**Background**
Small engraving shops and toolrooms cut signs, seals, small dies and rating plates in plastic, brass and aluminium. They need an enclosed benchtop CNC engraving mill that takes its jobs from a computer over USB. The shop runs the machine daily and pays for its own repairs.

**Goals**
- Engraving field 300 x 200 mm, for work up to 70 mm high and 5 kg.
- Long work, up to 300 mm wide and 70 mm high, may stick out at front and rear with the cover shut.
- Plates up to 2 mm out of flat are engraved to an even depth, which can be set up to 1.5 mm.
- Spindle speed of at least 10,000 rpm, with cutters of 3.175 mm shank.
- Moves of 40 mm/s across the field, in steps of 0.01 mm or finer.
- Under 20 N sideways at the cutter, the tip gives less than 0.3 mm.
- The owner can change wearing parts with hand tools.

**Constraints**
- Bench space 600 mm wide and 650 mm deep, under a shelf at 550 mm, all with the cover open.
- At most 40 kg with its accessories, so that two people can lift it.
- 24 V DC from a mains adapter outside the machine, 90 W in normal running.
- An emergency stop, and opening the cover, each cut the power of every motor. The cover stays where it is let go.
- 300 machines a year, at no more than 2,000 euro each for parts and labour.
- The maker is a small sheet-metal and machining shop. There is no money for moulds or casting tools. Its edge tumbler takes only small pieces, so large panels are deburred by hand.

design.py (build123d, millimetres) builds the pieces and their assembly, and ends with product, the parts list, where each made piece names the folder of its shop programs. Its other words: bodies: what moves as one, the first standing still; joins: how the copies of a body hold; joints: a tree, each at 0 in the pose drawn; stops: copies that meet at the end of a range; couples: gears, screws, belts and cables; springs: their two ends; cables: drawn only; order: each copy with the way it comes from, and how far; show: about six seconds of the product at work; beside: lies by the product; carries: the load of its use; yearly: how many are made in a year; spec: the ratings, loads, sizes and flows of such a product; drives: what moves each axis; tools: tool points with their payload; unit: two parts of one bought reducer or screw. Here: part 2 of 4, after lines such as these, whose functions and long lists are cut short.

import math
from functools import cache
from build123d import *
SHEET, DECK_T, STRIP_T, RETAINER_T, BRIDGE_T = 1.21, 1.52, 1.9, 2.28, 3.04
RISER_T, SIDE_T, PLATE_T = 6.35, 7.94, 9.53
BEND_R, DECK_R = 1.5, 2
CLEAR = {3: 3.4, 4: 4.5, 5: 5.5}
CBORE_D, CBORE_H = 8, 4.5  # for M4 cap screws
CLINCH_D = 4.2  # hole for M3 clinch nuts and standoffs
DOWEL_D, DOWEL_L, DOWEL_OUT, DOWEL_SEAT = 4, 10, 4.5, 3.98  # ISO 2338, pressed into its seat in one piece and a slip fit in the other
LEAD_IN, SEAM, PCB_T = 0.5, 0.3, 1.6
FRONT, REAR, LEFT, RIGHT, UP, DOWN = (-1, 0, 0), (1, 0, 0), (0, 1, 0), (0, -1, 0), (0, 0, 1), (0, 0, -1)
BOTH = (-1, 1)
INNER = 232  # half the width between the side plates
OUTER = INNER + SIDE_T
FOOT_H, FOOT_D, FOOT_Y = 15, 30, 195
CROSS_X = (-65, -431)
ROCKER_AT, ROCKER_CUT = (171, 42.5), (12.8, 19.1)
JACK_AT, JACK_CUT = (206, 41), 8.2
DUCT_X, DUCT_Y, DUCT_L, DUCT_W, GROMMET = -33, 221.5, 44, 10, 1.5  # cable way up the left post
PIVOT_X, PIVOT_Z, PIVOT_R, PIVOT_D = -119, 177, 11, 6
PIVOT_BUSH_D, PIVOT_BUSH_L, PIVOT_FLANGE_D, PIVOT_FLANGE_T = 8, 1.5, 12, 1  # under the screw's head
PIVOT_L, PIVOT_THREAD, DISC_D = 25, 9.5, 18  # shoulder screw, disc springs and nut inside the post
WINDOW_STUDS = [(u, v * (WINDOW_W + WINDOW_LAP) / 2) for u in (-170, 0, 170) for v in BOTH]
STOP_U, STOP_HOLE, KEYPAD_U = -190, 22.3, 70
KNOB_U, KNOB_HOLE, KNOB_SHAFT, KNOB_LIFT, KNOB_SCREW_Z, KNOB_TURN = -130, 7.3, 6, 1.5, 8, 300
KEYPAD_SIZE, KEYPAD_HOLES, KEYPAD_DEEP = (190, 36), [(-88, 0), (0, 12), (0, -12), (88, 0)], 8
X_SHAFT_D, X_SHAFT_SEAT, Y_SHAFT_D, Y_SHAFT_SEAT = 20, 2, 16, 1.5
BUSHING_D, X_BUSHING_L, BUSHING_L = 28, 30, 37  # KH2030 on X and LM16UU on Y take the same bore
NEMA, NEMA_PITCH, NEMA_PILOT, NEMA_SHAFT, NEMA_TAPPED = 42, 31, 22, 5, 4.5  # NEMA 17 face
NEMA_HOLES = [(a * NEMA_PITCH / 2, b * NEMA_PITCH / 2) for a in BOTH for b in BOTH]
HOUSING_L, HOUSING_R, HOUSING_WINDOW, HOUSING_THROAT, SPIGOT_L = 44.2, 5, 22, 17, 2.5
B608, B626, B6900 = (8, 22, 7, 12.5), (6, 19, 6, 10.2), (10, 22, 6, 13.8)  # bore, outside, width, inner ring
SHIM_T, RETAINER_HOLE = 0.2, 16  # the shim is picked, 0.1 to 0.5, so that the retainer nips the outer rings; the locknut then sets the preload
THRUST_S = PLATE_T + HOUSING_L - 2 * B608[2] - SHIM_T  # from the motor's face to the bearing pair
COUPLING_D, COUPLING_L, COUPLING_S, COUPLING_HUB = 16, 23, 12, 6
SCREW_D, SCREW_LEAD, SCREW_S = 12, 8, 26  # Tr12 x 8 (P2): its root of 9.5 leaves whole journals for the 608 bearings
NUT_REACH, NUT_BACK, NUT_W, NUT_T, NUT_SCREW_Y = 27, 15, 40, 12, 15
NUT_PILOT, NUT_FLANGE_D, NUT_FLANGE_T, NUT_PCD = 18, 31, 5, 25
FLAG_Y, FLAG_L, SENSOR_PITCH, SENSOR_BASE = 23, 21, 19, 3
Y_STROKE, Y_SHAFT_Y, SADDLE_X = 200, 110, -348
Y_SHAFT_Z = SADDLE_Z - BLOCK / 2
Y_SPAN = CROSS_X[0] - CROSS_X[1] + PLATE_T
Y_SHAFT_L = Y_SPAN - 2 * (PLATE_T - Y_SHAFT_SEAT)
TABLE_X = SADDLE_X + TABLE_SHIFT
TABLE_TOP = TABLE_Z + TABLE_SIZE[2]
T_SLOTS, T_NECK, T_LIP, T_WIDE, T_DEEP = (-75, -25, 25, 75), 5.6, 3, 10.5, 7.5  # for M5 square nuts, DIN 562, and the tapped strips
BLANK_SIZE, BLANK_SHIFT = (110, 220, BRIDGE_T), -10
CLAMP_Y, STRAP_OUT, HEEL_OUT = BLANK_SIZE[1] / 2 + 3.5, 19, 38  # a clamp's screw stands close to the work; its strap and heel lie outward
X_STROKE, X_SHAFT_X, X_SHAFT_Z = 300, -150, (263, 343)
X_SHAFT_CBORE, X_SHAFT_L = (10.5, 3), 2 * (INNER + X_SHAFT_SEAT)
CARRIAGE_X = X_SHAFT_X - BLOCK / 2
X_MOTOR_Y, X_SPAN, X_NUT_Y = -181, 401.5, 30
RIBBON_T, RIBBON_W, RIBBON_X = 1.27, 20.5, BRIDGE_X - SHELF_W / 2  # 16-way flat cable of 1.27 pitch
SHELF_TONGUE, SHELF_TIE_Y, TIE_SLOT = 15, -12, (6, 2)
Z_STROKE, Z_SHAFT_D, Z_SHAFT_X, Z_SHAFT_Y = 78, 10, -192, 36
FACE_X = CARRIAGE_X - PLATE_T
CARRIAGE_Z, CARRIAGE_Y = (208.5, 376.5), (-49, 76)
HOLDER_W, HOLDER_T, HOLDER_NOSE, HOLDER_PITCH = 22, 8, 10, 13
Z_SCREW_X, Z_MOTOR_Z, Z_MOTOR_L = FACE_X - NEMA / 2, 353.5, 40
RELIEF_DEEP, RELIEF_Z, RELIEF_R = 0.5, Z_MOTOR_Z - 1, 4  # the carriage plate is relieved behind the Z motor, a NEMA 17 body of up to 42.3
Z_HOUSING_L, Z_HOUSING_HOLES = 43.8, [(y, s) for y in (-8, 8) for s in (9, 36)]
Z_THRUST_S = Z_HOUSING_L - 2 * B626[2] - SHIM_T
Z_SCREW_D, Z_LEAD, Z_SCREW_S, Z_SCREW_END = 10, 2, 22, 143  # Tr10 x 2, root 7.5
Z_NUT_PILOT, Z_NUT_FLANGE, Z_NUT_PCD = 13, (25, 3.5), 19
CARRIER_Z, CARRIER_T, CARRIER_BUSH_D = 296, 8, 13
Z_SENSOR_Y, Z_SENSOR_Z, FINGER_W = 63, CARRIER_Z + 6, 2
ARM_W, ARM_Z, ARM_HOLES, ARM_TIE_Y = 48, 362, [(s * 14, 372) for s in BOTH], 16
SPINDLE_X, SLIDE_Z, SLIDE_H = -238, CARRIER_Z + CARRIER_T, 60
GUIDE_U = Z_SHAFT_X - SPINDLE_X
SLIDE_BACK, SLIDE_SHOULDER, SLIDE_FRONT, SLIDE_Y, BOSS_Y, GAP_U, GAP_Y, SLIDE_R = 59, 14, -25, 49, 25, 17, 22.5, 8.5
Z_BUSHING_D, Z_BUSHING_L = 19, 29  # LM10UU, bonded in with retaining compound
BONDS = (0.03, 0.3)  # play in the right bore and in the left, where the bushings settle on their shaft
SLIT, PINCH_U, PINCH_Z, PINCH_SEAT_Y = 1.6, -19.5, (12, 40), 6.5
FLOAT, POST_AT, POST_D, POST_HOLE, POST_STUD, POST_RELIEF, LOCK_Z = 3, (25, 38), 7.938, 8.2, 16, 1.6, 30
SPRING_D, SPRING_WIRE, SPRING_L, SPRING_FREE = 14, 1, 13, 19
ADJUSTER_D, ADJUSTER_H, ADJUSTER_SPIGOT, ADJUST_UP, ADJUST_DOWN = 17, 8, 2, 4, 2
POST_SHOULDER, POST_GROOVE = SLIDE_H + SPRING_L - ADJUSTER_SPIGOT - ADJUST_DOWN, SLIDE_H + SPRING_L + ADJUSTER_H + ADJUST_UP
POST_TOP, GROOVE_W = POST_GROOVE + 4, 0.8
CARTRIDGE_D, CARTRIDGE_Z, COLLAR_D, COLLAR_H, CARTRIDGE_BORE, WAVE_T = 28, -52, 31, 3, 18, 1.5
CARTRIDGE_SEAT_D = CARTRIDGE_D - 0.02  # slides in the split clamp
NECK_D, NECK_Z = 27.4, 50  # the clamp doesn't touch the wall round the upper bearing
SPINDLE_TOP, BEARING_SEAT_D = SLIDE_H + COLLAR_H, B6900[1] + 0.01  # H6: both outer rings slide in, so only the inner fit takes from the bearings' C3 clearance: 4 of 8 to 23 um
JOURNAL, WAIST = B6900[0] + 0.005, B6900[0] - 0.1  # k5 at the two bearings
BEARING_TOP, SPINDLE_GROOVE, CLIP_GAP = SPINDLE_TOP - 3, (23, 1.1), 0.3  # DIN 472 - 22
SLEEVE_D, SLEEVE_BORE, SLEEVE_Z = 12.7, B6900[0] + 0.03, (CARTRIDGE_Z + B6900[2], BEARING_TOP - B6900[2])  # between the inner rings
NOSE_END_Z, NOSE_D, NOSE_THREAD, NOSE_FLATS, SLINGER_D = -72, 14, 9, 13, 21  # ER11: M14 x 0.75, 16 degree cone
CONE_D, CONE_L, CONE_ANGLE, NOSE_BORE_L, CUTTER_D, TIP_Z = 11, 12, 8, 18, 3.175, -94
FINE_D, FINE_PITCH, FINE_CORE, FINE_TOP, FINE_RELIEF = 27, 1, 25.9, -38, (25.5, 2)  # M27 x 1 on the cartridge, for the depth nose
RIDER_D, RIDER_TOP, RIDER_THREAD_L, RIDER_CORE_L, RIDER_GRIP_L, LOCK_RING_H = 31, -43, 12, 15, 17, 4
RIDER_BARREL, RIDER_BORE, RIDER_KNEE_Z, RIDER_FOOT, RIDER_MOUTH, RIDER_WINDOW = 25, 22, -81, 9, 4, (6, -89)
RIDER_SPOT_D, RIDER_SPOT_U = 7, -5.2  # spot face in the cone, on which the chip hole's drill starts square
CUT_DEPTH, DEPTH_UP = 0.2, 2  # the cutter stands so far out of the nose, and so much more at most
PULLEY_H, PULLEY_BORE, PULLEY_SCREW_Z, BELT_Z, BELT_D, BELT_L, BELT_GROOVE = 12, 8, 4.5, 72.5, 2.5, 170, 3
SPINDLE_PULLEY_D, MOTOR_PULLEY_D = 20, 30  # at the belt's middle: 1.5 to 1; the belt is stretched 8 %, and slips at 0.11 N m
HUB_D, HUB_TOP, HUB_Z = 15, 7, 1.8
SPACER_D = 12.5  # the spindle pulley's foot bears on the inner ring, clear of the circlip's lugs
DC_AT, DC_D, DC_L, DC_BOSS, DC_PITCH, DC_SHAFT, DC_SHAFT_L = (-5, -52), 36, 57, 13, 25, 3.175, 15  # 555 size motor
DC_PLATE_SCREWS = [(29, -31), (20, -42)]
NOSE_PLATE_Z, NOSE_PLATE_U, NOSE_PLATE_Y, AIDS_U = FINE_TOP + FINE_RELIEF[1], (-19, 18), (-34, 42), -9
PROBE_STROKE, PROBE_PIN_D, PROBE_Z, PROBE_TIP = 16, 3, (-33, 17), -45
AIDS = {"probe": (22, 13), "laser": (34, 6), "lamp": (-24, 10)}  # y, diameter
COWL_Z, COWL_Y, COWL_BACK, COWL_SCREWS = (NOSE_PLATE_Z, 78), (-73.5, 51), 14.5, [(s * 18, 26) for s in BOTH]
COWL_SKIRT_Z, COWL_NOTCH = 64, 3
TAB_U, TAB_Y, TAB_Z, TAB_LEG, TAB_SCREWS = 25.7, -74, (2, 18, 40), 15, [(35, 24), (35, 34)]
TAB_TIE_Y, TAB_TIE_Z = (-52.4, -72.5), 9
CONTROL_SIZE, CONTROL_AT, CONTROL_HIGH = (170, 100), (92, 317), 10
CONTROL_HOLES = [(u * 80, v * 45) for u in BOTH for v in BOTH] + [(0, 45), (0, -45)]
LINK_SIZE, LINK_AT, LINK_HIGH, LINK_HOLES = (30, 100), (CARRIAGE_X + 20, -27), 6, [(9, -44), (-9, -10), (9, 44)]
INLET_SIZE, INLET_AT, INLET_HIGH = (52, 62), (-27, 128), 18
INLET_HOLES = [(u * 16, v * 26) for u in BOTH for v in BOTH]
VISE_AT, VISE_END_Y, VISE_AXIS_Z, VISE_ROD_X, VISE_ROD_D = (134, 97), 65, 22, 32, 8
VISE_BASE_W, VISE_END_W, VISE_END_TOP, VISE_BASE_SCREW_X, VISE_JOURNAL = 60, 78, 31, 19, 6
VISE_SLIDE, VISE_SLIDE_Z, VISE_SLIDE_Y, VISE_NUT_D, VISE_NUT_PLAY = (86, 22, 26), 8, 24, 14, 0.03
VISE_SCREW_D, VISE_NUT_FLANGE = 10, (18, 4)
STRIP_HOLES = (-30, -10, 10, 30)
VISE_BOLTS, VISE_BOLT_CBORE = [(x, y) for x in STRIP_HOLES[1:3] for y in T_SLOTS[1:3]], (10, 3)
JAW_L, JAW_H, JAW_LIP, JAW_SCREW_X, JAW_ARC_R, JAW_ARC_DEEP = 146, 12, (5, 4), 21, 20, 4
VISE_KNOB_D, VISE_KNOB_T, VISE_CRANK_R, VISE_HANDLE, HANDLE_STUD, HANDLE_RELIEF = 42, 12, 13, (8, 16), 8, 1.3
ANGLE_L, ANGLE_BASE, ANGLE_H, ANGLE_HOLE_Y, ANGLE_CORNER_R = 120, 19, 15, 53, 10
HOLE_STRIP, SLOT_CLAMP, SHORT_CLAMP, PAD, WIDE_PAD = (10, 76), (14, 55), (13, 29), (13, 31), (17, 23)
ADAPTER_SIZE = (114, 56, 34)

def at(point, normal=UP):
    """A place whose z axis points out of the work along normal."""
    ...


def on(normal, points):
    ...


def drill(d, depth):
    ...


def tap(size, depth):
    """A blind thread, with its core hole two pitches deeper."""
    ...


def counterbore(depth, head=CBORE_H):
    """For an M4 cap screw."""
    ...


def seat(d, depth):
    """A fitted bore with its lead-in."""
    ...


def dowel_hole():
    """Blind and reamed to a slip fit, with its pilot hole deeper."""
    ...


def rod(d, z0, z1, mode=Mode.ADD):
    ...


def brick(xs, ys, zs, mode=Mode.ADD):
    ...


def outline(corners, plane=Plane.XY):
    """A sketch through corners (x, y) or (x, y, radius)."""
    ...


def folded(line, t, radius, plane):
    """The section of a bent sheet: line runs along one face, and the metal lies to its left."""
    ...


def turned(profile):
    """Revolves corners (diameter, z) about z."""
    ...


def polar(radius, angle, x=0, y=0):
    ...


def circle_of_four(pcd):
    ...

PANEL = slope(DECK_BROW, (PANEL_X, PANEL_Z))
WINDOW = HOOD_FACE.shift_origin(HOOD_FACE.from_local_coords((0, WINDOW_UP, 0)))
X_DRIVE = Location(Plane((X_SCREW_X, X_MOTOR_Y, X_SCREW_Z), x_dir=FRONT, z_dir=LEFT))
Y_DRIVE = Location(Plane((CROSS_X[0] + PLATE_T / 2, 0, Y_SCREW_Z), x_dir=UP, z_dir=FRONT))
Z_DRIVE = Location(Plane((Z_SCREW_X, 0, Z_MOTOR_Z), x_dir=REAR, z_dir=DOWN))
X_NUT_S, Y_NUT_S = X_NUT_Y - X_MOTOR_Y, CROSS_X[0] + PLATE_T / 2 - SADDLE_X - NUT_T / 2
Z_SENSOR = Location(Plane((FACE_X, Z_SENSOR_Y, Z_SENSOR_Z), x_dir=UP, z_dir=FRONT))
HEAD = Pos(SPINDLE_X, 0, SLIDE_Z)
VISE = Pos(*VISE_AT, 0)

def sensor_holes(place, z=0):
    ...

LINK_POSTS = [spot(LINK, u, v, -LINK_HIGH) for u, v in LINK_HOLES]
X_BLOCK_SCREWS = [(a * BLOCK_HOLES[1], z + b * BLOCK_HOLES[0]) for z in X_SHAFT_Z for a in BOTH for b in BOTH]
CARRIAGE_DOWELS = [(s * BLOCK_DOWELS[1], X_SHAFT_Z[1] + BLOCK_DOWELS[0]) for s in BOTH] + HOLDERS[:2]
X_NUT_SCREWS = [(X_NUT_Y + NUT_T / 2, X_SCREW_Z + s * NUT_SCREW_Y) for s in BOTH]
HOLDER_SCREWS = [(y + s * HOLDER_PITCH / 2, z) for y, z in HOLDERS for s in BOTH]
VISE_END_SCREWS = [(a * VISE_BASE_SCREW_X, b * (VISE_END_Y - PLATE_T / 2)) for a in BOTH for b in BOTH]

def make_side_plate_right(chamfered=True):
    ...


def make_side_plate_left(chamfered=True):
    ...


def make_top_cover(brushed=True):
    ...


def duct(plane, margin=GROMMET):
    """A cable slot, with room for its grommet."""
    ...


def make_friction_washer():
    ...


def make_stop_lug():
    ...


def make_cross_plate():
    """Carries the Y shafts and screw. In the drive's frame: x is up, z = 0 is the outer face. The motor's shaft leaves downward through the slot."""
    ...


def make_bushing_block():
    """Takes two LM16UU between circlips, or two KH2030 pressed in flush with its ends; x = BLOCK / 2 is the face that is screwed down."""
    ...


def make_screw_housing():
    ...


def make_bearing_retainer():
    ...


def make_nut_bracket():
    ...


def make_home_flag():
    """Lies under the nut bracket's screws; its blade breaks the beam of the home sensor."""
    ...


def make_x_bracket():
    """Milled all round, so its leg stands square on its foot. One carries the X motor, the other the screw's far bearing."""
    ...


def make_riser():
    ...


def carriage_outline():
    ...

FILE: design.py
def make_carriage_plate():
    """Its rear face is x = 0; y and z are the product's."""
    half, high = NEMA / 2, CARRIAGE_Z[1]
    with BuildPart() as plate:
        extrude(carriage_outline(), -PLATE_T)
        extrude(outline([(-half, high), (-half, RELIEF_Z, RELIEF_R), (half, RELIEF_Z, RELIEF_R), (half, high)], Plane.YZ.offset(-PLATE_T)), RELIEF_DEEP, mode=Mode.SUBTRACT)
        with on(FRONT, [(-PLATE_T, y, z) for y, z in X_BLOCK_SCREWS]):
            counterbore(PLATE_T)
        with on(REAR, [(0, y, Z_MOTOR_Z - s) for y, s in Z_HOUSING_HOLES]):
            counterbore(PLATE_T)
        with on(REAR, [(0, y, z) for y, z in HOLDER_SCREWS]):
            drill(CLEAR[4], PLATE_T)
        with on(REAR, [(0, y, z) for y, z in X_NUT_SCREWS]):
            drill(4, PLATE_T)
        with on(REAR, [(0, y, z) for y, z in CARRIAGE_DOWELS]):
            drill(DOWEL_SEAT, PLATE_T)
        with on(REAR, [(0, y, z) for y, z in ARM_HOLES + [p[1:] for p in sensor_holes(Z_SENSOR)]]):
            drill(3, PLATE_T)
    return plate.part


def make_shaft_holder():
    """The Z shaft's bore is the origin."""
    back = FACE_X - Z_SHAFT_X
    with BuildPart() as holder:
        extrude(outline([(back, -HOLDER_W / 2), (back, HOLDER_W / 2), (-HOLDER_NOSE, HOLDER_W / 2, 4), (-HOLDER_NOSE, -HOLDER_W / 2, 4)]), HOLDER_T / 2, both=True)
        with Locations((0, 0, HOLDER_T / 2)):
            seat(Z_SHAFT_D + 0.01, HOLDER_T)
        with on(REAR, [(back, s * HOLDER_PITCH / 2, 0) for s in BOTH]):
            tap(4, 7.6)
        with on(REAR, [(back, 0, 0)]):
            dowel_hole()
        with on(FRONT, [(-HOLDER_NOSE, 0, 0)]):
            drill(4, HOLDER_NOSE)
    return holder.part


def make_cable_arm():
    """Carries the carriage board and the moving end of the flat cable, whose tie goes through the slot and round the rear edge."""
    near, far = (RIBBON_X + s * RIBBON_W / 2 - CARRIAGE_X for s in BOTH)
    root, edge, end = STRIP_T + DECK_R, LINK_AT[0] + LINK_SIZE[0] / 2 - CARRIAGE_X, LINK_AT[1] - LINK_SIZE[1] / 2
    with BuildPart() as arm:
        extrude(folded([(0, CARRIAGE_Z[1]), (0, ARM_Z), (far, ARM_Z)], STRIP_T, DECK_R, Plane.XZ), ARM_W / 2, both=True)
        extrude(outline([(root, 0), (root, end, 3), (edge, end, 3), (edge, 0)], Plane.XY.offset(ARM_Z)), STRIP_T)
        with on(REAR, [(STRIP_T, y, z) for y, z in ARM_HOLES]):
            drill(CLEAR[3], STRIP_T)
        with on(DOWN, [(x - CARRIAGE_X, y, z) for x, y, z in LINK_POSTS]):
            drill(CLINCH_D, STRIP_T)
        with BuildSketch(Plane((near - TIE_SLOT[1] / 2, ARM_TIE_Y, ARM_Z))):
            Rectangle(*TIE_SLOT[::-1])
        extrude(amount=STRIP_T, mode=Mode.SUBTRACT)
    return arm.part


def make_nut_carrier():
    """Runs on the Z shafts under the slide; its finger breaks the beam of the Z home sensor."""
    back, arm = SLIDE_BACK - 0.5, (GUIDE_U - 12, GUIDE_U - 3)
    near, far = Z_SENSOR_Y - FINGER_W / 2, Z_SENSOR_Y + FINGER_W / 2
    nut_u = Z_SCREW_X - SPINDLE_X
    notch = nut_u + Z_NUT_FLANGE[0] / 2  # the notch and two holes let a key reach the motor's screws
    with BuildPart() as carrier:
        extrude(outline([(GAP_U, -SLIDE_Y, 3), (back, -SLIDE_Y, 3), (back, -GAP_Y, 2), (notch, -GAP_Y, 4), (notch, GAP_Y, 4), (back, GAP_Y, 2),
                         (back, SLIDE_Y, 3), (arm[1], SLIDE_Y, 4), (arm[1], near, 4), (back - 3, near), (back - 3, far),
                         (arm[0], far, 3), (arm[0], SLIDE_Y, 4), (GAP_U, SLIDE_Y, 3)]), CARRIER_T)
        with on(UP, [(GUIDE_U, s * Z_SHAFT_Y, CARRIER_T) for s in BOTH]):
            seat(CARRIER_BUSH_D, CARRIER_T)
        with on(UP, [(nut_u, 0, CARRIER_T)]):
            drill(Z_NUT_PILOT + 0.1, CARRIER_T)
        with on(UP, [(nut_u + x, y, CARRIER_T) for x, y in circle_of_four(Z_NUT_PCD)]):
            drill(3, CARRIER_T)
        with on(UP, [(*POST_AT, CARRIER_T)]):
            drill(5.1, CARRIER_T)
        with on(UP, [(nut_u + x, y, CARRIER_T) for x, y in NEMA_HOLES[:2]]):
            drill(6.6, CARRIER_T)
    return carrier.part


# ================================================================ head
def slide_outline():
    half = [(SLIDE_FRONT, BOSS_Y, 2), (SLIDE_SHOULDER, BOSS_Y, SLIDE_R), (SLIDE_SHOULDER, SLIDE_Y, 2), (SLIDE_BACK, SLIDE_Y, 2), (SLIDE_BACK, GAP_Y, 2), (GAP_U, GAP_Y, SLIDE_R)]
    return outline(half + [(u, -y, r) for u, y, r in half[::-1]])


def make_z_slide():
    with BuildPart() as slide:
        extrude(slide_outline(), SLIDE_H)
        with Locations((0, 0, SLIDE_H)):
            seat(CARTRIDGE_D, SLIDE_H)
        for s, bond in zip(BOTH, BONDS):
            with on(UP, [(GUIDE_U, s * Z_SHAFT_Y, SLIDE_H)]):
                seat(Z_BUSHING_D + bond, 2 * Z_BUSHING_L)
                drill(Z_SHAFT_D + 3, SLIDE_H)
        with on(UP, [(*POST_AT, SLIDE_H)]):
            drill(POST_HOLE, SLIDE_H)
        with on(UP, [(u, y, SLIDE_H) for u, y in DC_PLATE_SCREWS]):
            tap(4, 8.2)
        with on(LEFT, [(PINCH_U, BOSS_Y, z) for z in PINCH_Z]):
            drill(CBORE_D, BOSS_Y - PINCH_SEAT_Y)
            drill(CLEAR[4], BOSS_Y)
            tap(4, BOSS_Y + 10.6)
        with on(LEFT, [(POST_AT[0], SLIDE_Y, LOCK_Z)]):
            drill(4, SLIDE_Y - POST_AT[1])
        with on(FRONT, [(SLIDE_FRONT, y, z) for y, z in COWL_SCREWS]):
            tap(3, 8)
        with on(RIGHT, [(u, -SLIDE_Y, z) for u, z in TAB_SCREWS]):
            tap(3, 6)
        brick((SLIDE_FRONT, 0), (-SLIT / 2, SLIT / 2), (0, SLIDE_H), Mode.SUBTRACT)
    return slide.part


def make_float_post():
    """Goes through the nut carrier, with a nut below. The lower clip ends the float; the adjuster runs between the shoulder and the upper clip."""
    groove = SLIDE_H + FLOAT
    with BuildPart() as post:
        turned([(0, -POST_STUD), (4, -POST_STUD), (5, 0.5 - POST_STUD), (5, 0), (POST_D, 0), (POST_D, POST_SHOULDER), (6, POST_SHOULDER), (6, POST_TOP - 0.6), (4.8, POST_TOP), (0, POST_TOP)])
        for d, z, wide in ((5, groove, GROOVE_W), (4.6, POST_SHOULDER, POST_RELIEF), (4, POST_GROOVE, GROOVE_W)):
            add(ring(d, POST_D + 1, wide, z), mode=Mode.SUBTRACT)
        brick((-0.5, 0.5), (-POST_D, POST_D), (POST_TOP - 1.5, POST_TOP), Mode.SUBTRACT)
    return post.part


def make_pressure_adjuster():
    """A knurled nut; its spigot centres the spring."""
    with BuildPart() as knob:
        turned([(6, -ADJUSTER_SPIGOT), (SPRING_D - 2 * SPRING_WIRE - 0.4, -ADJUSTER_SPIGOT), (SPRING_D - 2 * SPRING_WIRE - 0.4, 0), (ADJUSTER_D - 1, 0), (ADJUSTER_D, 0.5),
                (ADJUSTER_D, ADJUSTER_H - 0.5), (ADJUSTER_D - 1, ADJUSTER_H), (6, ADJUSTER_H)])
    return knob.part


def make_float_spring():
    return ring(SPRING_D - 2 * SPRING_WIRE, SPRING_D, SPRING_L)


def make_spindle_cartridge():
    """Its lower end is threaded for the depth nose."""
    relief_d, relief_w = FINE_RELIEF
    with BuildPart() as sleeve:
        turned([(CARTRIDGE_BORE, CARTRIDGE_Z), (FINE_D - 2 * LEAD_IN, CARTRIDGE_Z), (FINE_D, CARTRIDGE_Z + LEAD_IN), (FINE_D, FINE_TOP), (relief_d, FINE_TOP), (relief_d, FINE_TOP + relief_w),
                (CARTRIDGE_SEAT_D - 2 * LEAD_IN, FINE_TOP + relief_w), (CARTRIDGE_SEAT_D, FINE_TOP + relief_w + LEAD_IN), (CARTRIDGE_SEAT_D, NECK_Z), (NECK_D, NECK_Z), (NECK_D, SLIDE_H),
                (COLLAR_D, SLIDE_H), (COLLAR_D, SPINDLE_TOP), (CARTRIDGE_BORE, SPINDLE_TOP)])
        with on(DOWN, [(0, 0, CARTRIDGE_Z)]):
            seat(BEARING_SEAT_D, B6900[2])
        with on(UP, [(0, 0, SPINDLE_TOP)]):
            seat(BEARING_SEAT_D, SPINDLE_TOP - BEARING_TOP + B6900[2] + WAVE_T)
        rod(SPINDLE_GROOVE[0], BEARING_TOP + CLIP_GAP, BEARING_TOP + CLIP_GAP + SPINDLE_GROOVE[1], Mode.SUBTRACT)
    return sleeve.part


def make_bearing_spacer():
    """The upper bearing is pressed down to it, which sets the wave washer's height."""
    with BuildPart() as spacer:
        rod(SLEEVE_D, *SLEEVE_Z)
        rod(SLEEVE_BORE, *SLEEVE_Z, Mode.SUBTRACT)
    return spacer.part


def rider_profile():
    """Outside of the depth nose, from its foot up: cone, barrel, knurled grip."""
    foot, grip = TIP_Z + CUT_DEPTH, RIDER_TOP - RIDER_GRIP_L
    return [(RIDER_FOOT, foot), (RIDER_BARREL, RIDER_KNEE_Z), (RIDER_BARREL, grip - 3), (RIDER_D, grip), (RIDER_D, RIDER_TOP - LEAD_IN), (RIDER_D - 2 * LEAD_IN, RIDER_TOP)]


def make_depth_nose():
    """Rides on the work, so the floating head cuts as deep as the cutter stands out: 1 mm a turn. Chips leave by the cross hole. It comes off for cutting out."""
    thread, core = RIDER_TOP - RIDER_THREAD_L, RIDER_TOP - RIDER_CORE_L
    with BuildPart() as nose:
        turned(rider_profile() + [(FINE_D, RIDER_TOP), (FINE_D, thread), (FINE_CORE, thread), (FINE_CORE, core), (RIDER_BORE, core), (RIDER_BORE, RIDER_KNEE_Z),
                                  (RIDER_MOUTH, RIDER_KNEE_Z - 0.3 * (RIDER_BORE - RIDER_MOUTH)), (RIDER_MOUTH, TIP_Z + CUT_DEPTH)])
        with on(FRONT, [(-RIDER_D / 2, 0, RIDER_WINDOW[1])]):
            drill(RIDER_SPOT_D, RIDER_D / 2 + RIDER_SPOT_U)
            drill(RIDER_WINDOW[0], RIDER_D)
    return nose.part


def make_nose_lock_ring():
    """Knurled; it jams against the depth nose."""
    with BuildPart() as lock:
        rod(RIDER_D, 0, LOCK_RING_H)
        chamfer(lock.edges().filter_by(GeomType.CIRCLE), LEAD_IN)
        rod(FINE_D, 0, LOCK_RING_H, Mode.SUBTRACT)
    return lock.part


def spindle_profile():
    """Outside of the spindle shaft, from the nose up: thread, relief, spanner neck, slinger, two journals with a waist between, pulley seat."""
    relief, top = NOSE_END_Z + NOSE_THREAD, SPINDLE_TOP + PULLEY_H
    lower, upper = CARTRIDGE_Z + B6900[2] + 1, BEARING_TOP - B6900[2] - 1
    return [(NOSE_D - 1, NOSE_END_Z), (NOSE_D, NOSE_END_Z + 0.5), (NOSE_D, relief), (NOSE_D - 1.2, relief), (NOSE_D - 1.2, relief + 2), (NOSE_D + 1, relief + 2),
            (NOSE_D + 1, CARTRIDGE_Z - 3), (SLINGER_D, CARTRIDGE_Z - 3), (SLINGER_D, CARTRIDGE_Z - 1), (SPACER_D, CARTRIDGE_Z - 1), (SPACER_D, CARTRIDGE_Z),
            (JOURNAL, CARTRIDGE_Z), (JOURNAL, lower), (WAIST, lower + 1), (WAIST, upper - 1), (JOURNAL, upper), (JOURNAL, BEARING_TOP - 0.7), (WAIST - 0.5, BEARING_TOP - 0.4),
            (PULLEY_BORE - 0.02, BEARING_TOP - 0.4), (PULLEY_BORE - 0.02, top - 0.5), (PULLEY_BORE - 1, top)]


CONE_END_D = CONE_D - 2 * CONE_L * math.tan(math.radians(CONE_ANGLE))


def make_spindle_shaft():
    top = SPINDLE_TOP + PULLEY_H
    with BuildPart() as shaft:
        turned(spindle_profile() + [(0, top), (0, NOSE_END_Z + NOSE_BORE_L), (7.5, NOSE_END_Z + NOSE_BORE_L), (7.5, NOSE_END_Z + CONE_L), (CONE_END_D, NOSE_END_Z + CONE_L), (CONE_D, NOSE_END_Z)])
        for s in BOTH:
            brick((s * NOSE_FLATS / 2, s * NOSE_D), (-NOSE_D, NOSE_D), (NOSE_END_Z + NOSE_THREAD + 2, CARTRIDGE_Z - 3.5), Mode.SUBTRACT)
        brick((0.5 - PULLEY_BORE / 2, -PULLEY_BORE), (-PULLEY_BORE, PULLEY_BORE), (SPINDLE_TOP + PULLEY_SCREW_Z - 3, SPINDLE_TOP + PULLEY_SCREW_Z + 3), Mode.SUBTRACT)
    return shaft.part


def pulley(pitch_d, bore, foot=HUB_Z):
    """For a round belt; z = 0 is the top of the cartridge. A set screw in the hub bears on the shaft's flat."""
    groove_z, rim_d = BELT_Z - SPINDLE_TOP, pitch_d + 1
    with BuildPart() as wheel:
        rod(SPACER_D, foot, HUB_TOP)
        rod(HUB_D, HUB_Z, HUB_TOP)
        rod(rim_d, HUB_TOP, PULLEY_H)
        with BuildSketch(Plane.XZ):
            with Locations(((pitch_d - BELT_D + BELT_GROOVE) / 2 + 1, groove_z)):
                SlotCenterToCenter(2, BELT_GROOVE)
        revolve(axis=Axis.Z, mode=Mode.SUBTRACT)
        rod(bore, foot, PULLEY_H, Mode.SUBTRACT)
        with on(FRONT, [(-HUB_D / 2, 0, PULLEY_SCREW_Z)]):
            drill(3, HUB_D / 2)
    return wheel.part


def make_spindle_pulley():
    return pulley(SPINDLE_PULLEY_D, PULLEY_BORE, BEARING_TOP - SPINDLE_TOP)


def make_motor_pulley():
    return pulley(MOTOR_PULLEY_D, DC_SHAFT + 0.02)


def make_motor_plate():
    """Hangs the spindle motor beside the slide; the slots set the belt's tension."""
    u, y = DC_AT
    with BuildPart() as plate:
        with BuildSketch():
            add(outline([(35, -23.5, 2), (10, -23.5, 5), (u - 19, y + 14, 8), (u - 19, y - 17, 10), (u + 15, y - 17, 8), (35, -49, 5)]))
            with Locations(DC_AT):
                Circle(DC_BOSS / 2 + 0.1, mode=Mode.SUBTRACT)
                with GridLocations(DC_PITCH, 0, 2, 1):
                    Circle(CLEAR[3] / 2, mode=Mode.SUBTRACT)
            with Locations(*DC_PLATE_SCREWS):
                SlotCenterToCenter(2.5, CLEAR[4], rotation=90, mode=Mode.SUBTRACT)
        extrude(amount=BRIDGE_T)
    return plate.part


def make_nose_plate():
    """Sits on the cartridge above its thread and holds probe, laser and lamp, each by a set screw."""
    front, back = NOSE_PLATE_U
    right, left = NOSE_PLATE_Y
    with BuildPart() as plate:
        extrude(outline([(front, right, 2), (0, right, 5), (back, -12, 8), (back, 12, 8), (0, left, 5), (front, left, 2)]), PLATE_T)
        with Locations((0, 0, PLATE_T)):
            seat(CARTRIDGE_D + 0.02, PLATE_T)
        with on(FRONT, [(front, 0, PLATE_T / 2)]):
            drill(4, -front)
        for y, d in AIDS.values():
            with Locations((AIDS_U, y, PLATE_T)):
                drill(d + 0.1, PLATE_T)
            with on(FRONT, [(front, y, PLATE_T / 2)]):
                drill(3, AIDS_U - front)
    return plate.part


def make_cable_tab():
    """On the slide's side. The head's flat cable is tied to its blade, so the hanging loop doesn't pull on the terminals."""
    low, middle, high = TAB_Z
    with BuildPart() as tab:
        extrude(folded([(TAB_U + TAB_LEG, -SLIDE_Y), (TAB_U, -SLIDE_Y), (TAB_U, TAB_Y)], SHEET, BEND_R, Plane.XY.offset(middle)), high - middle)
        brick((TAB_U, TAB_U + SHEET), (-SLIDE_Y - 2 * SHEET - BEND_R, TAB_Y), (low, middle))
        with on(RIGHT, [(u, -SLIDE_Y - SHEET, z) for u, z in TAB_SCREWS]):
            drill(CLEAR[3], SHEET)
        brick((TAB_U, TAB_U + SHEET), (TAB_Y, TAB_TIE_Y[1] + 0.5), (TAB_TIE_Z - TIE_SLOT[0] / 2, TAB_TIE_Z + TIE_SLOT[0] / 2), Mode.SUBTRACT)
    return tab.part


def make_head_cover():
    """Its lid and the skirt behind shut belt and pulleys in; it lifts off for a belt change."""
    front, (low, high), (right, left) = SLIDE_FRONT - SHEET, COWL_Z, COWL_Y
    lid = [(COWL_BACK, COWL_SKIRT_Z), (COWL_BACK, high), (front, high), (front, low)]
    with BuildPart() as cowl:
        extrude(folded([(COWL_BACK, left), (front, left), (front, right), (COWL_BACK, right)], SHEET, BEND_R, Plane.XY.offset(low)), high - COWL_NOTCH - low)
        extrude(folded(lid, SHEET, BEND_R, Plane.XZ.offset(COWL_NOTCH - left)), left - right - 2 * COWL_NOTCH)
        with on(FRONT, [(front, y, z) for y, z in COWL_SCREWS]):
            drill(CLEAR[3], SHEET)
    return cowl.part


# ================================================================ boards
def board(size, holes):
    with BuildPart() as laminate:
        with BuildSketch():
            RectangleRounded(*size, 2)
            with Locations(*holes):
                Circle(1.6, mode=Mode.SUBTRACT)
        extrude(amount=PCB_T)
    return laminate.part


def make_controller_board():
    return board(CONTROL_SIZE, CONTROL_HOLES)


def make_carriage_board():
    return board(LINK_SIZE, LINK_HOLES)


def make_inlet_board():
    return board(INLET_SIZE, INLET_HOLES)


def make_keypad_board():
    return board(KEYPAD_SIZE, KEYPAD_HOLES)


# ================================================================ self-centring vise and clamping set
def make_vise_base():
    with BuildPart() as base:
        brick((-VISE_BASE_W / 2, VISE_BASE_W / 2), (-VISE_END_Y, VISE_END_Y), (0, RISER_T))
        with on(UP, [(x, y, RISER_T) for x, y in VISE_END_SCREWS]):
            drill(3, RISER_T)
        with on(UP, [(x, y, RISER_T) for x, y in VISE_BOLTS]):  # four button screws hold it to the hole strips in the table's slots, their heads below the slides
            drill(CLEAR[5], RISER_T)
            drill(*VISE_BOLT_CBORE)
    return base.part


def make_vise_end():
    """z = 0 is the outer face, y is up from the screw's axis."""
    low, high = RISER_T - VISE_AXIS_Z, VISE_END_TOP - VISE_AXIS_Z
    with BuildPart() as end:
        brick((-VISE_END_W / 2, VISE_END_W / 2), (low, high), (0, PLATE_T))
        with on(UP, [(s * VISE_ROD_X, 0, PLATE_T) for s in BOTH]):
            seat(VISE_ROD_D - 0.03, PLATE_T)
        with on(UP, [(0, 0, PLATE_T)]):
            drill(VISE_JOURNAL, PLATE_T)
        with on(LEFT, [(s * VISE_BASE_SCREW_X, high, PLATE_T / 2) for s in BOTH]):
            drill(CLEAR[3], high - low)
    return end.part


def make_vise_slide():
    """The nut's flange lies in its outer face and carries the grip; the set screw keeps the nut from turning."""
    long, thick, high = VISE_SLIDE
    top = VISE_SLIDE_Z + high
    with BuildPart() as slide:
        brick((-long / 2, long / 2), (-thick / 2, thick / 2), (VISE_SLIDE_Z, top))
        with on(LEFT, [(s * VISE_ROD_X, thick / 2, VISE_AXIS_Z) for s in BOTH]):
            drill(VISE_ROD_D + 0.03, thick)
        with on(LEFT, [(0, thick / 2, VISE_AXIS_Z)]):
            seat(VISE_NUT_FLANGE[0] + 0.1, VISE_NUT_FLANGE[1])
            drill(VISE_NUT_D, thick)
        with on(UP, [(s * JAW_SCREW_X, 0, top) for s in BOTH]):
            tap(4, 9.6)
        with on(UP, [(0, 0, top)]):
            drill(4, top - VISE_AXIS_Z)
    return slide.part


def make_vise_jaw():
    """Flat work lies on its ledge and is gripped by the lip at +y; the arc in its inner face centres round work."""
    wide = VISE_SLIDE[1]
    with BuildPart() as jaw:
        brick((-JAW_L / 2, JAW_L / 2), (-wide / 2, wide / 2), (0, JAW_H))
        brick((-JAW_L / 2, JAW_L / 2), (wide / 2 - JAW_LIP[0], wide / 2), (JAW_H, JAW_H + JAW_LIP[1]))
        with on(UP, [(0, JAW_ARC_DEEP - JAW_ARC_R - wide / 2, JAW_H)]):
            drill(2 * JAW_ARC_R, JAW_H)
        with on(UP, [(s * JAW_SCREW_X, 0, JAW_H) for s in BOTH]):
            counterbore(JAW_H)
    return jaw.part


def make_vise_knob():
    with BuildPart() as knob:
        rod(VISE_KNOB_D, 0, VISE_KNOB_T)
        chamfer(knob.edges().filter_by(GeomType.CIRCLE), 1)
        with on(DOWN, [(0, 0, 0)]):
            drill(VISE_JOURNAL, VISE_KNOB_T - 3)
        with on(UP, [(VISE_CRANK_R, 0, VISE_KNOB_T)]):
            drill(4, VISE_KNOB_T)
        with on(FRONT, [(-VISE_KNOB_D / 2, 0, 4.5)]):
            drill(4.5, VISE_KNOB_D / 2 - 10)
            drill(4, VISE_KNOB_D / 2)
    return knob.part


def make_vise_handle():
    d, long = VISE_HANDLE
    with BuildPart() as handle:
        turned([(0, -HANDLE_STUD), (3.2, -HANDLE_STUD), (4, 0.4 - HANDLE_STUD), (4, -HANDLE_RELIEF), (3, -HANDLE_RELIEF), (3, 0), (d, 0), (d, long - 1), (d - 2, long), (0, long)])
    return handle.part


def make_angle_strip():
    with BuildPart() as angle:
        extrude(folded([(0, ANGLE_H), (0, 0), (ANGLE_BASE, 0)], SHEET, BEND_R, Plane.XZ), ANGLE_L / 2, both=True)
        fillet(angle.edges().filter_by(Axis.Z).group_by(Axis.X)[-1], ANGLE_CORNER_R)
        fillet(angle.edges().filter_by(Axis.X).group_by(Axis.Z)[-1], 2)
        with on(FRONT, [(0, s * ANGLE_HOLE_Y, ANGLE_H / 2) for s in BOTH]):
            drill(CLEAR[4], SHEET)
    return angle.part


def strap(size, t, holes=(), slot=None, d=CLEAR[5]):
    with BuildPart() as plate:
        with BuildSketch():
            RectangleRounded(*size, 1.5)
            for y in holes:
                with Locations((0, y)):
                    Circle(d / 2, mode=Mode.SUBTRACT)
            if slot:
                SlotOverall(slot, CLEAR[5], rotation=90, mode=Mode.SUBTRACT)
        extrude(amount=t)
    return plate.part


def make_hole_strip():
    """Tapped M5: a nut bar for the table's slots, under the vise or the clamps."""
    return strap(HOLE_STRIP, BRIDGE_T, holes=STRIP_HOLES, d=5)


def make_slotted_clamp():
    return strap(SLOT_CLAMP, BRIDGE_T, slot=44)


def make_short_clamp():
    return strap(SHORT_CLAMP, BRIDGE_T, slot=13)


def make_clamp_pad():
    return strap(PAD, BRIDGE_T, holes=(-8, 8))


def make_wide_pad():
    return strap(WIDE_PAD, BRIDGE_T, holes=(-5, 5))


# ================================================================ bought parts
def hexagon(across, z0, z1, mode=Mode.ADD):
    with BuildSketch(Plane.XY.offset(z0)) as sketch:
        RegularPolygon(across / 2, 6, major_radius=False)
    extrude(sketch.sketch, z1 - z0, mode=mode)


@cache
def ring(bore, outside, high, z=0):
    with BuildPart() as part:
        rod(outside, z, z + high)
        if bore:
            rod(bore, z, z + high, Mode.SUBTRACT)
    return part.part


@cache
def revolved(*profile):
    with BuildPart() as part:
        turned(profile)
    return part.part


def shank(d, length):
    return [(0, -length), (0.77 * d, -length), (d, 0.12 * d - length), (d, 0)]


@cache
def cap_screw(d, length):
    head, key = {3: (5.5, 2.5), 4: (7, 3), 5: (8.5, 4)}[d]
    with BuildPart() as screw:
        turned([*shank(d, length), (head, 0), (head, 0.9 * d), (0.9 * head, d), (0, d)])
        hexagon(key, 0.45 * d, d, Mode.SUBTRACT)
    return screw.part

@cache
def button_screw(d, length):
    head, high, key = 1.9 * d, 0.55 * d, {3: 2, 4: 2.5, 5: 3}[d]
    with BuildPart() as screw:
        turned([*shank(d, length), (head, 0), (head, 0.15 * high), (0.9 * head, 0.4 * high), (0.45 * head, high), (0, high)])
        hexagon(key, 0.4 * high, high, Mode.SUBTRACT)
    return screw.part


@cache
def set_screw(d, length):
    with BuildPart() as screw:
        turned([*shank(d, length), (0, 0)])
        hexagon(d / 2, -d / 2, 0, Mode.SUBTRACT)
    return screw.part


@cache
def nut(d, across, high):
    with BuildPart() as part:
        hexagon(across, 0, high)
        revolve(outline([(d / 2, 0), (across / 2, 0), (0.58 * across, high / 5), (0.58 * across, 0.8 * high), (across / 2, high), (d / 2, high)], Plane.XZ), Axis.Z, mode=Mode.INTERSECT)
    return part.part


@cache
def nylon_nut(d, across, metal, high):
    with BuildPart() as part:
        add(nut(d, across, metal))
        turned([(d, metal), (0.94 * across, metal), (0.8 * across, high), (d, high)])
    return part.part


@cache
def clip(bore, outside, thick, mouth):
    with BuildPart() as part:
        add(ring(bore, outside, thick))
        brick((0, outside), (-mouth / 2, mouth / 2), (0, thick), Mode.SUBTRACT)
    return part.part


def inner_ring(size):
    return ring(size[0], size[3], size[2])


def outer_ring(size):
    return ring(size[3] + 0.6, size[1], size[2])


@cache
def bushing(bore, outside, length):
    """A linear ball bushing with its two clip grooves."""
    with BuildPart() as part:
        rod(outside, 0, length)
        for z in (0.15 * length, 0.85 * length - 1.3):
            add(ring(outside - 1, outside, 1.3, z), mode=Mode.SUBTRACT)
        rod(bore + 0.04, 0, length, Mode.SUBTRACT)
    return part.part


def dowel():
    with BuildPart() as pin:
        rod(DOWEL_D, 0, DOWEL_L)
        chamfer(pin.edges().filter_by(GeomType.CIRCLE), 0.4)
    return pin.part


def guide_shaft(d, length, tapped=0):
    with BuildPart() as shaft:
        rod(d, 0, length)
        chamfer(shaft.edges().filter_by(GeomType.CIRCLE), 0.4)
        for z in (0, length - tapped) if tapped else ():
            rod(5, z, z + tapped, Mode.SUBTRACT)
    return shaft.part


def socket_z(length):
    return 7 - length


@cache
def stepper(length):
    """NEMA 17: two end caps, the lamination stack, and a side-entry plug at -x."""
    with BuildPart() as motor:
        for z0, z1, corner in ((-9, 0, 5), (11 - length, -9, 7), (-length, 11 - length, 5)):
            with BuildSketch(Plane.XY.offset(z0)) as section:
                Rectangle(NEMA, NEMA)
                chamfer(section.vertices(), corner)
            extrude(amount=z1 - z0)
        rod(NEMA_PILOT - 0.03, 0, 2)
        brick((-NEMA / 2 - 7, -NEMA / 2), (-8, 8), (socket_z(length) - 4, socket_z(length) + 4))
        rod(24.4, 9.9 - length, -7.9, Mode.SUBTRACT)
        rod(NEMA_SHAFT + 0.06, 3 - length, 2, Mode.SUBTRACT)
        with on(UP, [(x, y, 0) for x, y in NEMA_HOLES]):
            drill(3, NEMA_TAPPED)
    return motor.part


@cache
def rotor(length, shaft_d, shaft_l, drum_d=24):
    with BuildPart() as part:
        rod(shaft_d, 4 - length, shaft_l)
        rod(drum_d, 10 - length, -8)
        brick((-shaft_d, 0.4 - shaft_d / 2), (-shaft_d, shaft_d), (4.5, shaft_l), Mode.SUBTRACT)
    return part.part


@cache
def coupling(bore, length):
    """A beam coupling with two clamp hubs; its flexing middle is relieved, and touches neither shaft."""
    with BuildPart() as part:
        rod(COUPLING_D, 0, length)
        rod(NEMA_SHAFT, 0, COUPLING_HUB, Mode.SUBTRACT)
        rod(bore + 1, COUPLING_HUB, length - COUPLING_HUB, Mode.SUBTRACT)
        rod(bore, length - COUPLING_HUB, length, Mode.SUBTRACT)
        for k in (-3, -1, 1, 3):
            add(ring(COUPLING_D - 6, COUPLING_D, 0.5, length / 2 + k - 0.25), mode=Mode.SUBTRACT)
        with on(LEFT, [(5, COUPLING_D / 2, z) for z in (COUPLING_HUB / 2, length - COUPLING_HUB / 2)]):
            drill(4.5, 5)
    return part.part


def lead_screw(span):
    """Bought with its ends machined: coupling seat, M8 x 1 and journal; far journal and clip groove."""
    thread, shoulder, far = THRUST_S - 4.5, PLATE_T + HOUSING_L, span - B608[2]
    return revolved((0, SCREW_S), (6, SCREW_S), (6, thread), (8, thread), (8, shoulder), (SCREW_D, shoulder), (SCREW_D, far), (8, far),
                    (8, span), (6, span), (6, span + 0.75), (8, span + 0.75), (8, span + 2.5), (0, span + 2.5))


def lead_nut():
    """Acetal, with a sprung collar that takes up the backlash."""
    top = NUT_T + NUT_FLANGE_T
    with BuildPart() as part:
        turned([(SCREW_D + 0.06, 0), (NUT_PILOT, 0), (NUT_PILOT, NUT_T), (NUT_FLANGE_D, NUT_T), (NUT_FLANGE_D, top), (15, top), (15, top + 7), (17, top + 7), (17, top + 12), (SCREW_D + 0.06, top + 12)])
        with on(UP, [(x, y, top) for x, y in circle_of_four(NUT_PCD)]):
            drill(CLEAR[3], NUT_FLANGE_T)
    return part.part


def z_screw():
    thread = Z_THRUST_S - 3.5
    return revolved((0, Z_SCREW_S), (5, Z_SCREW_S), (5, thread), (6, thread), (6, Z_HOUSING_L), (Z_SCREW_D, Z_HOUSING_L), (Z_SCREW_D, Z_SCREW_END), (0, Z_SCREW_END))


def z_nut():
    with BuildPart() as part:
        rod(Z_NUT_PILOT, 0, CARRIER_T)
        rod(Z_NUT_FLANGE[0], -Z_NUT_FLANGE[1], 0)
        rod(Z_SCREW_D + 0.06, -Z_NUT_FLANGE[1], CARRIER_T, Mode.SUBTRACT)
        with on(UP, [(x, y, 0) for x, y in circle_of_four(Z_NUT_PCD)]):
            drill(CLEAR[3], Z_NUT_FLANGE[1])
    return part.part


def home_sensor():
    """A fork light barrier; its 5 mm slot runs along x."""
    with BuildPart() as part:
        brick((-6, 6), (-12.5, 12.5), (0, SENSOR_BASE))
        for s in BOTH:
            brick((-3, 3), (s * 2.5, s * 6), (SENSOR_BASE, 13))
        with on(UP, [(0, s * SENSOR_PITCH / 2, SENSOR_BASE) for s in BOTH]):
            drill(3.2, SENSOR_BASE)
    return part.part


def dc_motor():
    with BuildPart() as motor:
        turned([(0, -DC_L - 3), (12, -DC_L - 3), (12, -DC_L), (DC_D, -DC_L), (DC_D, -1), (DC_D - 2, 0), (DC_BOSS, 0), (DC_BOSS, 4), (0, 4)])
        rod(24.4, 9.9 - DC_L, -7.9, Mode.SUBTRACT)
        rod(DC_SHAFT + 0.06, 3 - DC_L, 4, Mode.SUBTRACT)
        with on(UP, [(s * DC_PITCH / 2, 0, 0) for s in BOTH]):
            drill(3, 4.5)
    return motor.part


def belt():
    """Round cord on both pulleys."""
    small, large, span = SPINDLE_PULLEY_D / 2, MOTOR_PULLEY_D / 2, math.hypot(*DC_AT)
    way, wrap = math.degrees(math.atan2(DC_AT[1], DC_AT[0])), 90 + math.degrees(math.asin((large - small) / span))
    with BuildPart() as cord:
        with BuildLine() as path:
            near = CenterArc((0, 0), small, way + wrap, 360 - 2 * wrap)
            far = CenterArc(DC_AT, large, way - wrap, 2 * wrap)
            run = Line(near @ 1, far @ 0)
            Line(far @ 1, near @ 0)
        with BuildSketch(Plane(run @ 0, z_dir=run % 0)):
            Circle(BELT_D / 2 - 0.01)
        sweep(path=path.wire())
    return cord.part


def collet():
    end = CONE_L - 0.6
    with BuildPart() as part:
        turned([(CUTTER_D, -5.5), (8, -5.5), (11.5, -2.5), (11.5, -1.5), (CONE_D, 0), (CONE_D - 2 * end * math.tan(math.radians(CONE_ANGLE)), end), (CUTTER_D, end)])
        with Locations((0, 0, 1.5)):
            for angle in (0, 90):
                Box(NOSE_D, 0.4, 14, rotation=(0, 0, angle), mode=Mode.SUBTRACT)
    return part.part


def collet_nut():
    with BuildPart() as part:
        turned([(8, -5.5), (8, -6), (15, -6), (19, -4), (19, 6), (NOSE_D, 6), (NOSE_D, -2.5), (11.5, -2.5)])
        for s in BOTH:
            brick((s * 8.5, s * 10), (-10, 10), (-6, 1), Mode.SUBTRACT)
    return part.part


def cutter():
    """A conical engraving cutter, ground to half its section at the point."""
    with BuildPart() as part:
        turned([(0, 0), (0.3, 0), (CUTTER_D, 5.4), (CUTTER_D, 32), (0, 32)])
        brick((0.05, CUTTER_D), (-CUTTER_D, CUTTER_D), (0, 7), Mode.SUBTRACT)
    return part.part


@cache
def grommet(t):
    with BuildPart() as part:
        extrude(duct(Plane.XY), t)
        for z in (-1, t):
            extrude(duct(Plane.XY.offset(z), GROMMET + 1), 1)
        extrude(duct(Plane.XY.offset(-1), 0), t + 2, mode=Mode.SUBTRACT)
    return part.part


def cable_tie(x0, x1, t=SHEET):
    """Passes a sheet at x0 and x1, and goes round the flat cable on it; z = 0 is the sheet's top."""
    with BuildPart() as part:
        brick((x0 - 0.5, x1 + 0.5), (-1.8, 1.8), (-t - 1, RIBBON_T + 1))
        brick((x0 + 0.5, x1 - 0.5), (-1.8, 1.8), (-t, RIBBON_T), Mode.SUBTRACT)
        brick((x0 + 2, x0 + 7), (-3, 3), (RIBBON_T + 0.5, RIBBON_T + 4.5))
    return part.part


def pivot_bush():
    bore = PIVOT_D + 0.05
    return revolved((bore, -PIVOT_BUSH_L), (PIVOT_BUSH_D, -PIVOT_BUSH_L), (PIVOT_BUSH_D, 0), (PIVOT_FLANGE_D, 0), (PIVOT_FLANGE_D, PIVOT_FLANGE_T), (bore, PIVOT_FLANGE_T))


def pivot_screw():
    with BuildPart() as screw:
        turned([*shank(5, PIVOT_L + PIVOT_THREAD)[:3], (5, -PIVOT_L), (PIVOT_D, -PIVOT_L), (PIVOT_D, 0), (10, 0), (10, 2), (9, 2.6), (0, 2.6)])
        hexagon(3, 0.6, 2.6, Mode.SUBTRACT)
    return screw.part


def rocker_switch():
    with BuildPart() as part:
        brick((-10.5, 10.5), (-7.5, 7.5), (0, 2))
        brick((-9.5, 9.5), (-6.35, 6.35), (-11, 0))
        brick((-3.9, 3.9), (-2.4, 2.4), (-17.1, -11))
        extrude(outline([(-8.3, 2), (8.3, 2), (8.3, 5.1), (-8.3, 3.1)], Plane.XZ), 5, both=True)
    return part.part


def stop_block():
    """The stop button's ring nut and contact block."""
    with BuildPart() as part:
        rod(29, -7, 0)
        brick((-14, 14), (-11, 11), (-33, -7))
        rod(22, -12, 0, Mode.SUBTRACT)
    return part.part


def key():
    with BuildPart() as part:
        brick((-3, 3), (-3, 3), (0, 4))
        turned([(0, 4), (3.5, 4), (3.5, 5), (8, 5), (8, 9.4), (7, 10), (0, 10)])
    return part.part


def speed_knob():
    with BuildPart() as knob:
        turned([(14, 0), (20, 0), (17, 14), (0, 14), (0, 12), (KNOB_SHAFT, 12), (KNOB_SHAFT, 4), (14, 4)])
        with on(REAR, [(10, 0, KNOB_SCREW_Z)]):
            drill(3, 10)
    return knob.part


def square_nut():
    with BuildPart() as part:
        brick((-4, 4), (-4, 4), (0, 2.7))
        rod(5, 0, 2.7, Mode.SUBTRACT)
    return part.part


def twin_screw():
    """Tr10 x 2, right-handed in front and left-handed behind, along z from its middle."""
    shoulder, end, journal = VISE_END_Y - PLATE_T - 0.05, VISE_END_Y + 0.5 + VISE_KNOB_T - 3.5, VISE_JOURNAL - 0.04
    with BuildPart() as part:
        turned([(0, -VISE_END_Y), (journal, -VISE_END_Y), (journal, -shoulder), (VISE_SCREW_D, -shoulder), (VISE_SCREW_D, shoulder), (journal, shoulder), (journal, end), (0, end)])
        brick((-VISE_JOURNAL, 0.5 - VISE_JOURNAL / 2), (-3, 3), (VISE_END_Y + 1, end), Mode.SUBTRACT)
    return part.part


def vise_nut():
    long, (flange_d, flange_t), body = VISE_SLIDE[1], VISE_NUT_FLANGE, VISE_NUT_D - VISE_NUT_PLAY
    return revolved((VISE_SCREW_D + 0.06, 0), (body, 0), (body, long - flange_t), (flange_d, long - flange_t), (flange_d, long), (VISE_SCREW_D + 0.06, long))


def probe():
    d, bore, (low, high) = AIDS["probe"][1], PROBE_PIN_D + 0.06, PROBE_Z
    return revolved((0, high - 10), (bore, high - 10), (bore, low), (d - 5, low), (d, low + 3), (d, high), (0, high))


def adapter():
    with BuildPart() as part:
        with Locations((0, 0, ADAPTER_SIZE[2] / 2)):
            Box(*ADAPTER_SIZE)
        fillet(part.edges(), 3)
    return part.part


def brass_blank():
    """The work on the table"""
    with BuildPart() as blank:
        Box(*BLANK_SIZE, align=(Align.CENTER, Align.CENTER, Align.MIN))
    return blank.part


def lead_plug(body, nose):
    """A moulded plug on the floor: its lead leaves at the origin, its nose points along -x. Sizes are length, width, height."""
    with BuildPart() as part:
        brick((-body[0], 0), (-body[1] / 2, body[1] / 2), (0, body[2]))
        fillet(part.edges().filter_by(Axis.X), body[2] / 4)
        brick((-body[0] - nose[0], -body[0]), (-nose[1] / 2, nose[1] / 2), ((body[2] - nose[2]) / 2, (body[2] + nose[2]) / 2))
    return part.part


def mains_plug():
    with BuildPart() as part:
        add(lead_plug((26, 36, 30), (16, 34, 28)))
        with on(FRONT, [(-42, s * 9.5, 15) for s in BOTH]):
            rod(4.8, 0, 19)
    return part.part


def spare_belt():
    with BuildPart() as part:
        Torus(BELT_L / math.tau, BELT_D / 2)
    return part.part


def hex_key(across, long, short):
    """Lies on the floor: the long arm along -y, the short one along -x."""
    with BuildPart() as part:
        with BuildLine() as path:
            FilletPolyline((0, -long, across / 2), (0, 0, across / 2), (-short, 0, across / 2), radius=1.5 * across)
        with BuildSketch(Plane((0, -long, across / 2), x_dir=REAR, z_dir=LEFT)):
            RegularPolygon(across / 2, 6, major_radius=False)
        sweep(path=path.wire())
    return part.part


def spanner(across):
    """Thin and open-ended, for the collet nut or the spindle's flats"""
    with BuildPart() as part:
        with BuildSketch():
            Circle(across)
            with Locations((0, -50)):
                SlotOverall(100, 0.8 * across, rotation=90)
            with Locations((0, across / 2)):
                Rectangle(across + 0.2, 1.8 * across, mode=Mode.SUBTRACT)
        extrude(amount=3)
    return part.part


def t_key():
    with BuildPart() as part:
        extrude(outline([(-42, -8, 6), (-12, -8, 8), (-7, -48, 4), (7, -48, 4), (12, -8, 8), (42, -8, 6), (42, 8, 6), (-42, 8, 6)]), 15)
        fillet(part.edges().filter_by(Plane.XY), 3)
        with Locations(at((0, -48, 7.5), RIGHT)):
            rod(3.4, 0, 80)
    return part.part


# ================================================================ where the copies stand
FLIP, SUNK = Rot(180, 0, 0), Pos(0, 0, DOWEL_OUT - DOWEL_L)
DRIVES = [X_DRIVE, Y_DRIVE]
SPANS = [X_DRIVE * Pos(0, 0, X_SPAN), Y_DRIVE * Pos(0, 0, Y_SPAN)]
NUTS = [X_DRIVE * Pos(0, 0, X_NUT_S), Y_DRIVE * Pos(0, 0, Y_NUT_S)]
THRUSTS = [drive * Pos(0, 0, THRUST_S + k * (B608[2] + SHIM_T)) for drive in DRIVES for k in (0, 1)]
Z_THRUSTS = [Z_DRIVE * Pos(0, 0, Z_THRUST_S + k * (B626[2] + SHIM_T)) for k in (0, 1)]
BLOCKS = [Location(Plane((X_SHAFT_X, 0, z), x_dir=FRONT, z_dir=LEFT)) for z in X_SHAFT_Z] + [Location(Plane((SADDLE_X, s * Y_SHAFT_Y, Y_SHAFT_Z), x_dir=UP, z_dir=FRONT)) for s in BOTH]
Y_INSIDE = (CROSS_X[0] - PLATE_T / 2, CROSS_X[1] + PLATE_T / 2)
Z_MOTOR = Z_DRIVE * Rot(0, 0, 180)
CARRIER = HEAD * Pos(0, 0, -CARRIER_T)
Z_NUT = Pos(Z_SCREW_X, 0, CARRIER_Z)
FLOAT_POST = HEAD * Pos(*POST_AT, 0)
DC_MOTOR = HEAD * Pos(*DC_AT, SLIDE_H)
SPINDLE_BEARINGS = [HEAD * Pos(0, 0, z) for z in (CARTRIDGE_Z, BEARING_TOP - B6900[2])]
AID = {name: HEAD * Pos(AIDS_U, y, NOSE_PLATE_Z) for name, (y, d) in AIDS.items()}
LOCK_PLAY, LOCK_L = 0.35, 10
ROCKER = Location(Plane((DECK_T, *ROCKER_AT), x_dir=UP, z_dir=REAR))
JACK = at((DECK_T, *JACK_AT), REAR)
STOP, KNOB = (PANEL.location * Pos(u, 0, 0) for u in (STOP_U, KNOB_U))
STUDS = [WINDOW.location * Pos(u, v, 0) * FLIP for u, v in WINDOW_STUDS]
CLAMPS = [Pos(TABLE_X + T_SLOTS[1], 0, TABLE_TOP) * Rot(0, 0, a) * Pos(0, CLAMP_Y, 0) for a in (180, 0)]
VISE_AXIS = VISE * Location(Plane((0, 0, VISE_AXIS_Z), x_dir=(1, 0, 1), z_dir=RIGHT))
VISE_KNOB = VISE_AXIS * Pos(0, 0, VISE_END_Y + 0.5)
VISE_SLIDES = [VISE * Rot(0, 0, a) * Pos(0, VISE_SLIDE_Y, 0) for a in (180, 0)]
JAW_Z = VISE_SLIDE_Z + VISE_SLIDE[2]
ADAPTER = Pos(144, 214, 0) * Rot(0, 0, 7)
USB_A, USB_B, DC_PLUG, MAINS_PLUG, MAINS_SOCKET = (Pos(x, y, 0) * Rot(0, 0, a) for x, y, a in ((236, 73, 32), (296, 78, 200), (110, 365, 180), (270, 222, 25), (246, 252, 20)))


def hinge_side(s, out, radius=0, angle=0):
    """A place on the outside of a side plate, round the hood's pivot."""
    x, z = polar(radius, angle, PIVOT_X, PIVOT_Z)
    return at((x, s * (OUTER + out), z), (0, s, 0))


def inside_the_post(s, depth):
    """A place on the hood's pivot, behind a side plate."""
    return at((PIVOT_X, s * (INNER - depth), PIVOT_Z), (0, -s, 0))


def dropped(x, y, angle, d, head, length):
    """A screw that lies on the floor, on the rim of its head and on its tip."""
    tilt = math.atan((head - d) / 2 / (length - 0.12 * d))
    return Pos(x, y, head / 2 * math.cos(tilt)) * Rot(0, 0, angle) * Rot(0, 90 - math.degrees(tilt), 0)


if __name__ == "__main__":
    cross_plate, block, screw_housing, retainer = make_cross_plate(), make_bushing_block(), make_screw_housing(), make_bearing_retainer()
    nut_bracket, flag, x_bracket, riser, holder = make_nut_bracket(), make_home_flag(), make_x_bracket(), make_riser(), make_shaft_holder()
    washer, lug, sensor, tact_key, clamp, pad = make_friction_washer(), make_stop_lug(), home_sensor(), key(), make_slotted_clamp(), make_clamp_pad()
    vise_end, vise_slide, vise_jaw, angle_strip = make_vise_end(), make_vise_slide(), make_vise_jaw(), make_angle_strip()
    hole_strip, short_clamp, wide_pad, acetal_nut, t_nut, pivot = make_hole_strip(), make_short_clamp(), make_wide_pad(), lead_nut(), square_nut(), pivot_screw()
    x_shaft, y_shaft = guide_shaft(X_SHAFT_D, X_SHAFT_L, 16), guide_shaft(Y_SHAFT_D, Y_SHAFT_L, 16)
    z_shaft, vise_rod = guide_shaft(Z_SHAFT_D, CARRIAGE_Z[1] - CARRIAGE_Z[0]), guide_shaft(VISE_ROD_D, 2 * VISE_END_Y)
    foot = revolved((4.5, 0), (FOOT_D, 0), (FOOT_D - 4, -FOOT_H), (11, -FOOT_H), (11, -6), (4.5, -6))
    x_bushing, bush, pin, tie_leg = ring(X_SHAFT_D + 0.03, BUSHING_D + 0.02, X_BUSHING_L), pivot_bush(), dowel(), RIBBON_W / 2 + 0.5
    clinch_nut = revolved((3, -0.9), (CLINCH_D, -0.9), (CLINCH_D, 0), (6.3, 0), (6.3, 1.5), (3, 1.5))
    assembly = Compound(children=[
        # housing
        Pos(0, -INNER, 0) * make_side_plate_right(),  # Side plate right-1
        Pos(0, INNER, 0) * make_side_plate_left(),  # Side plate left-1
        Location() * make_top_cover(),  # Top cover-1
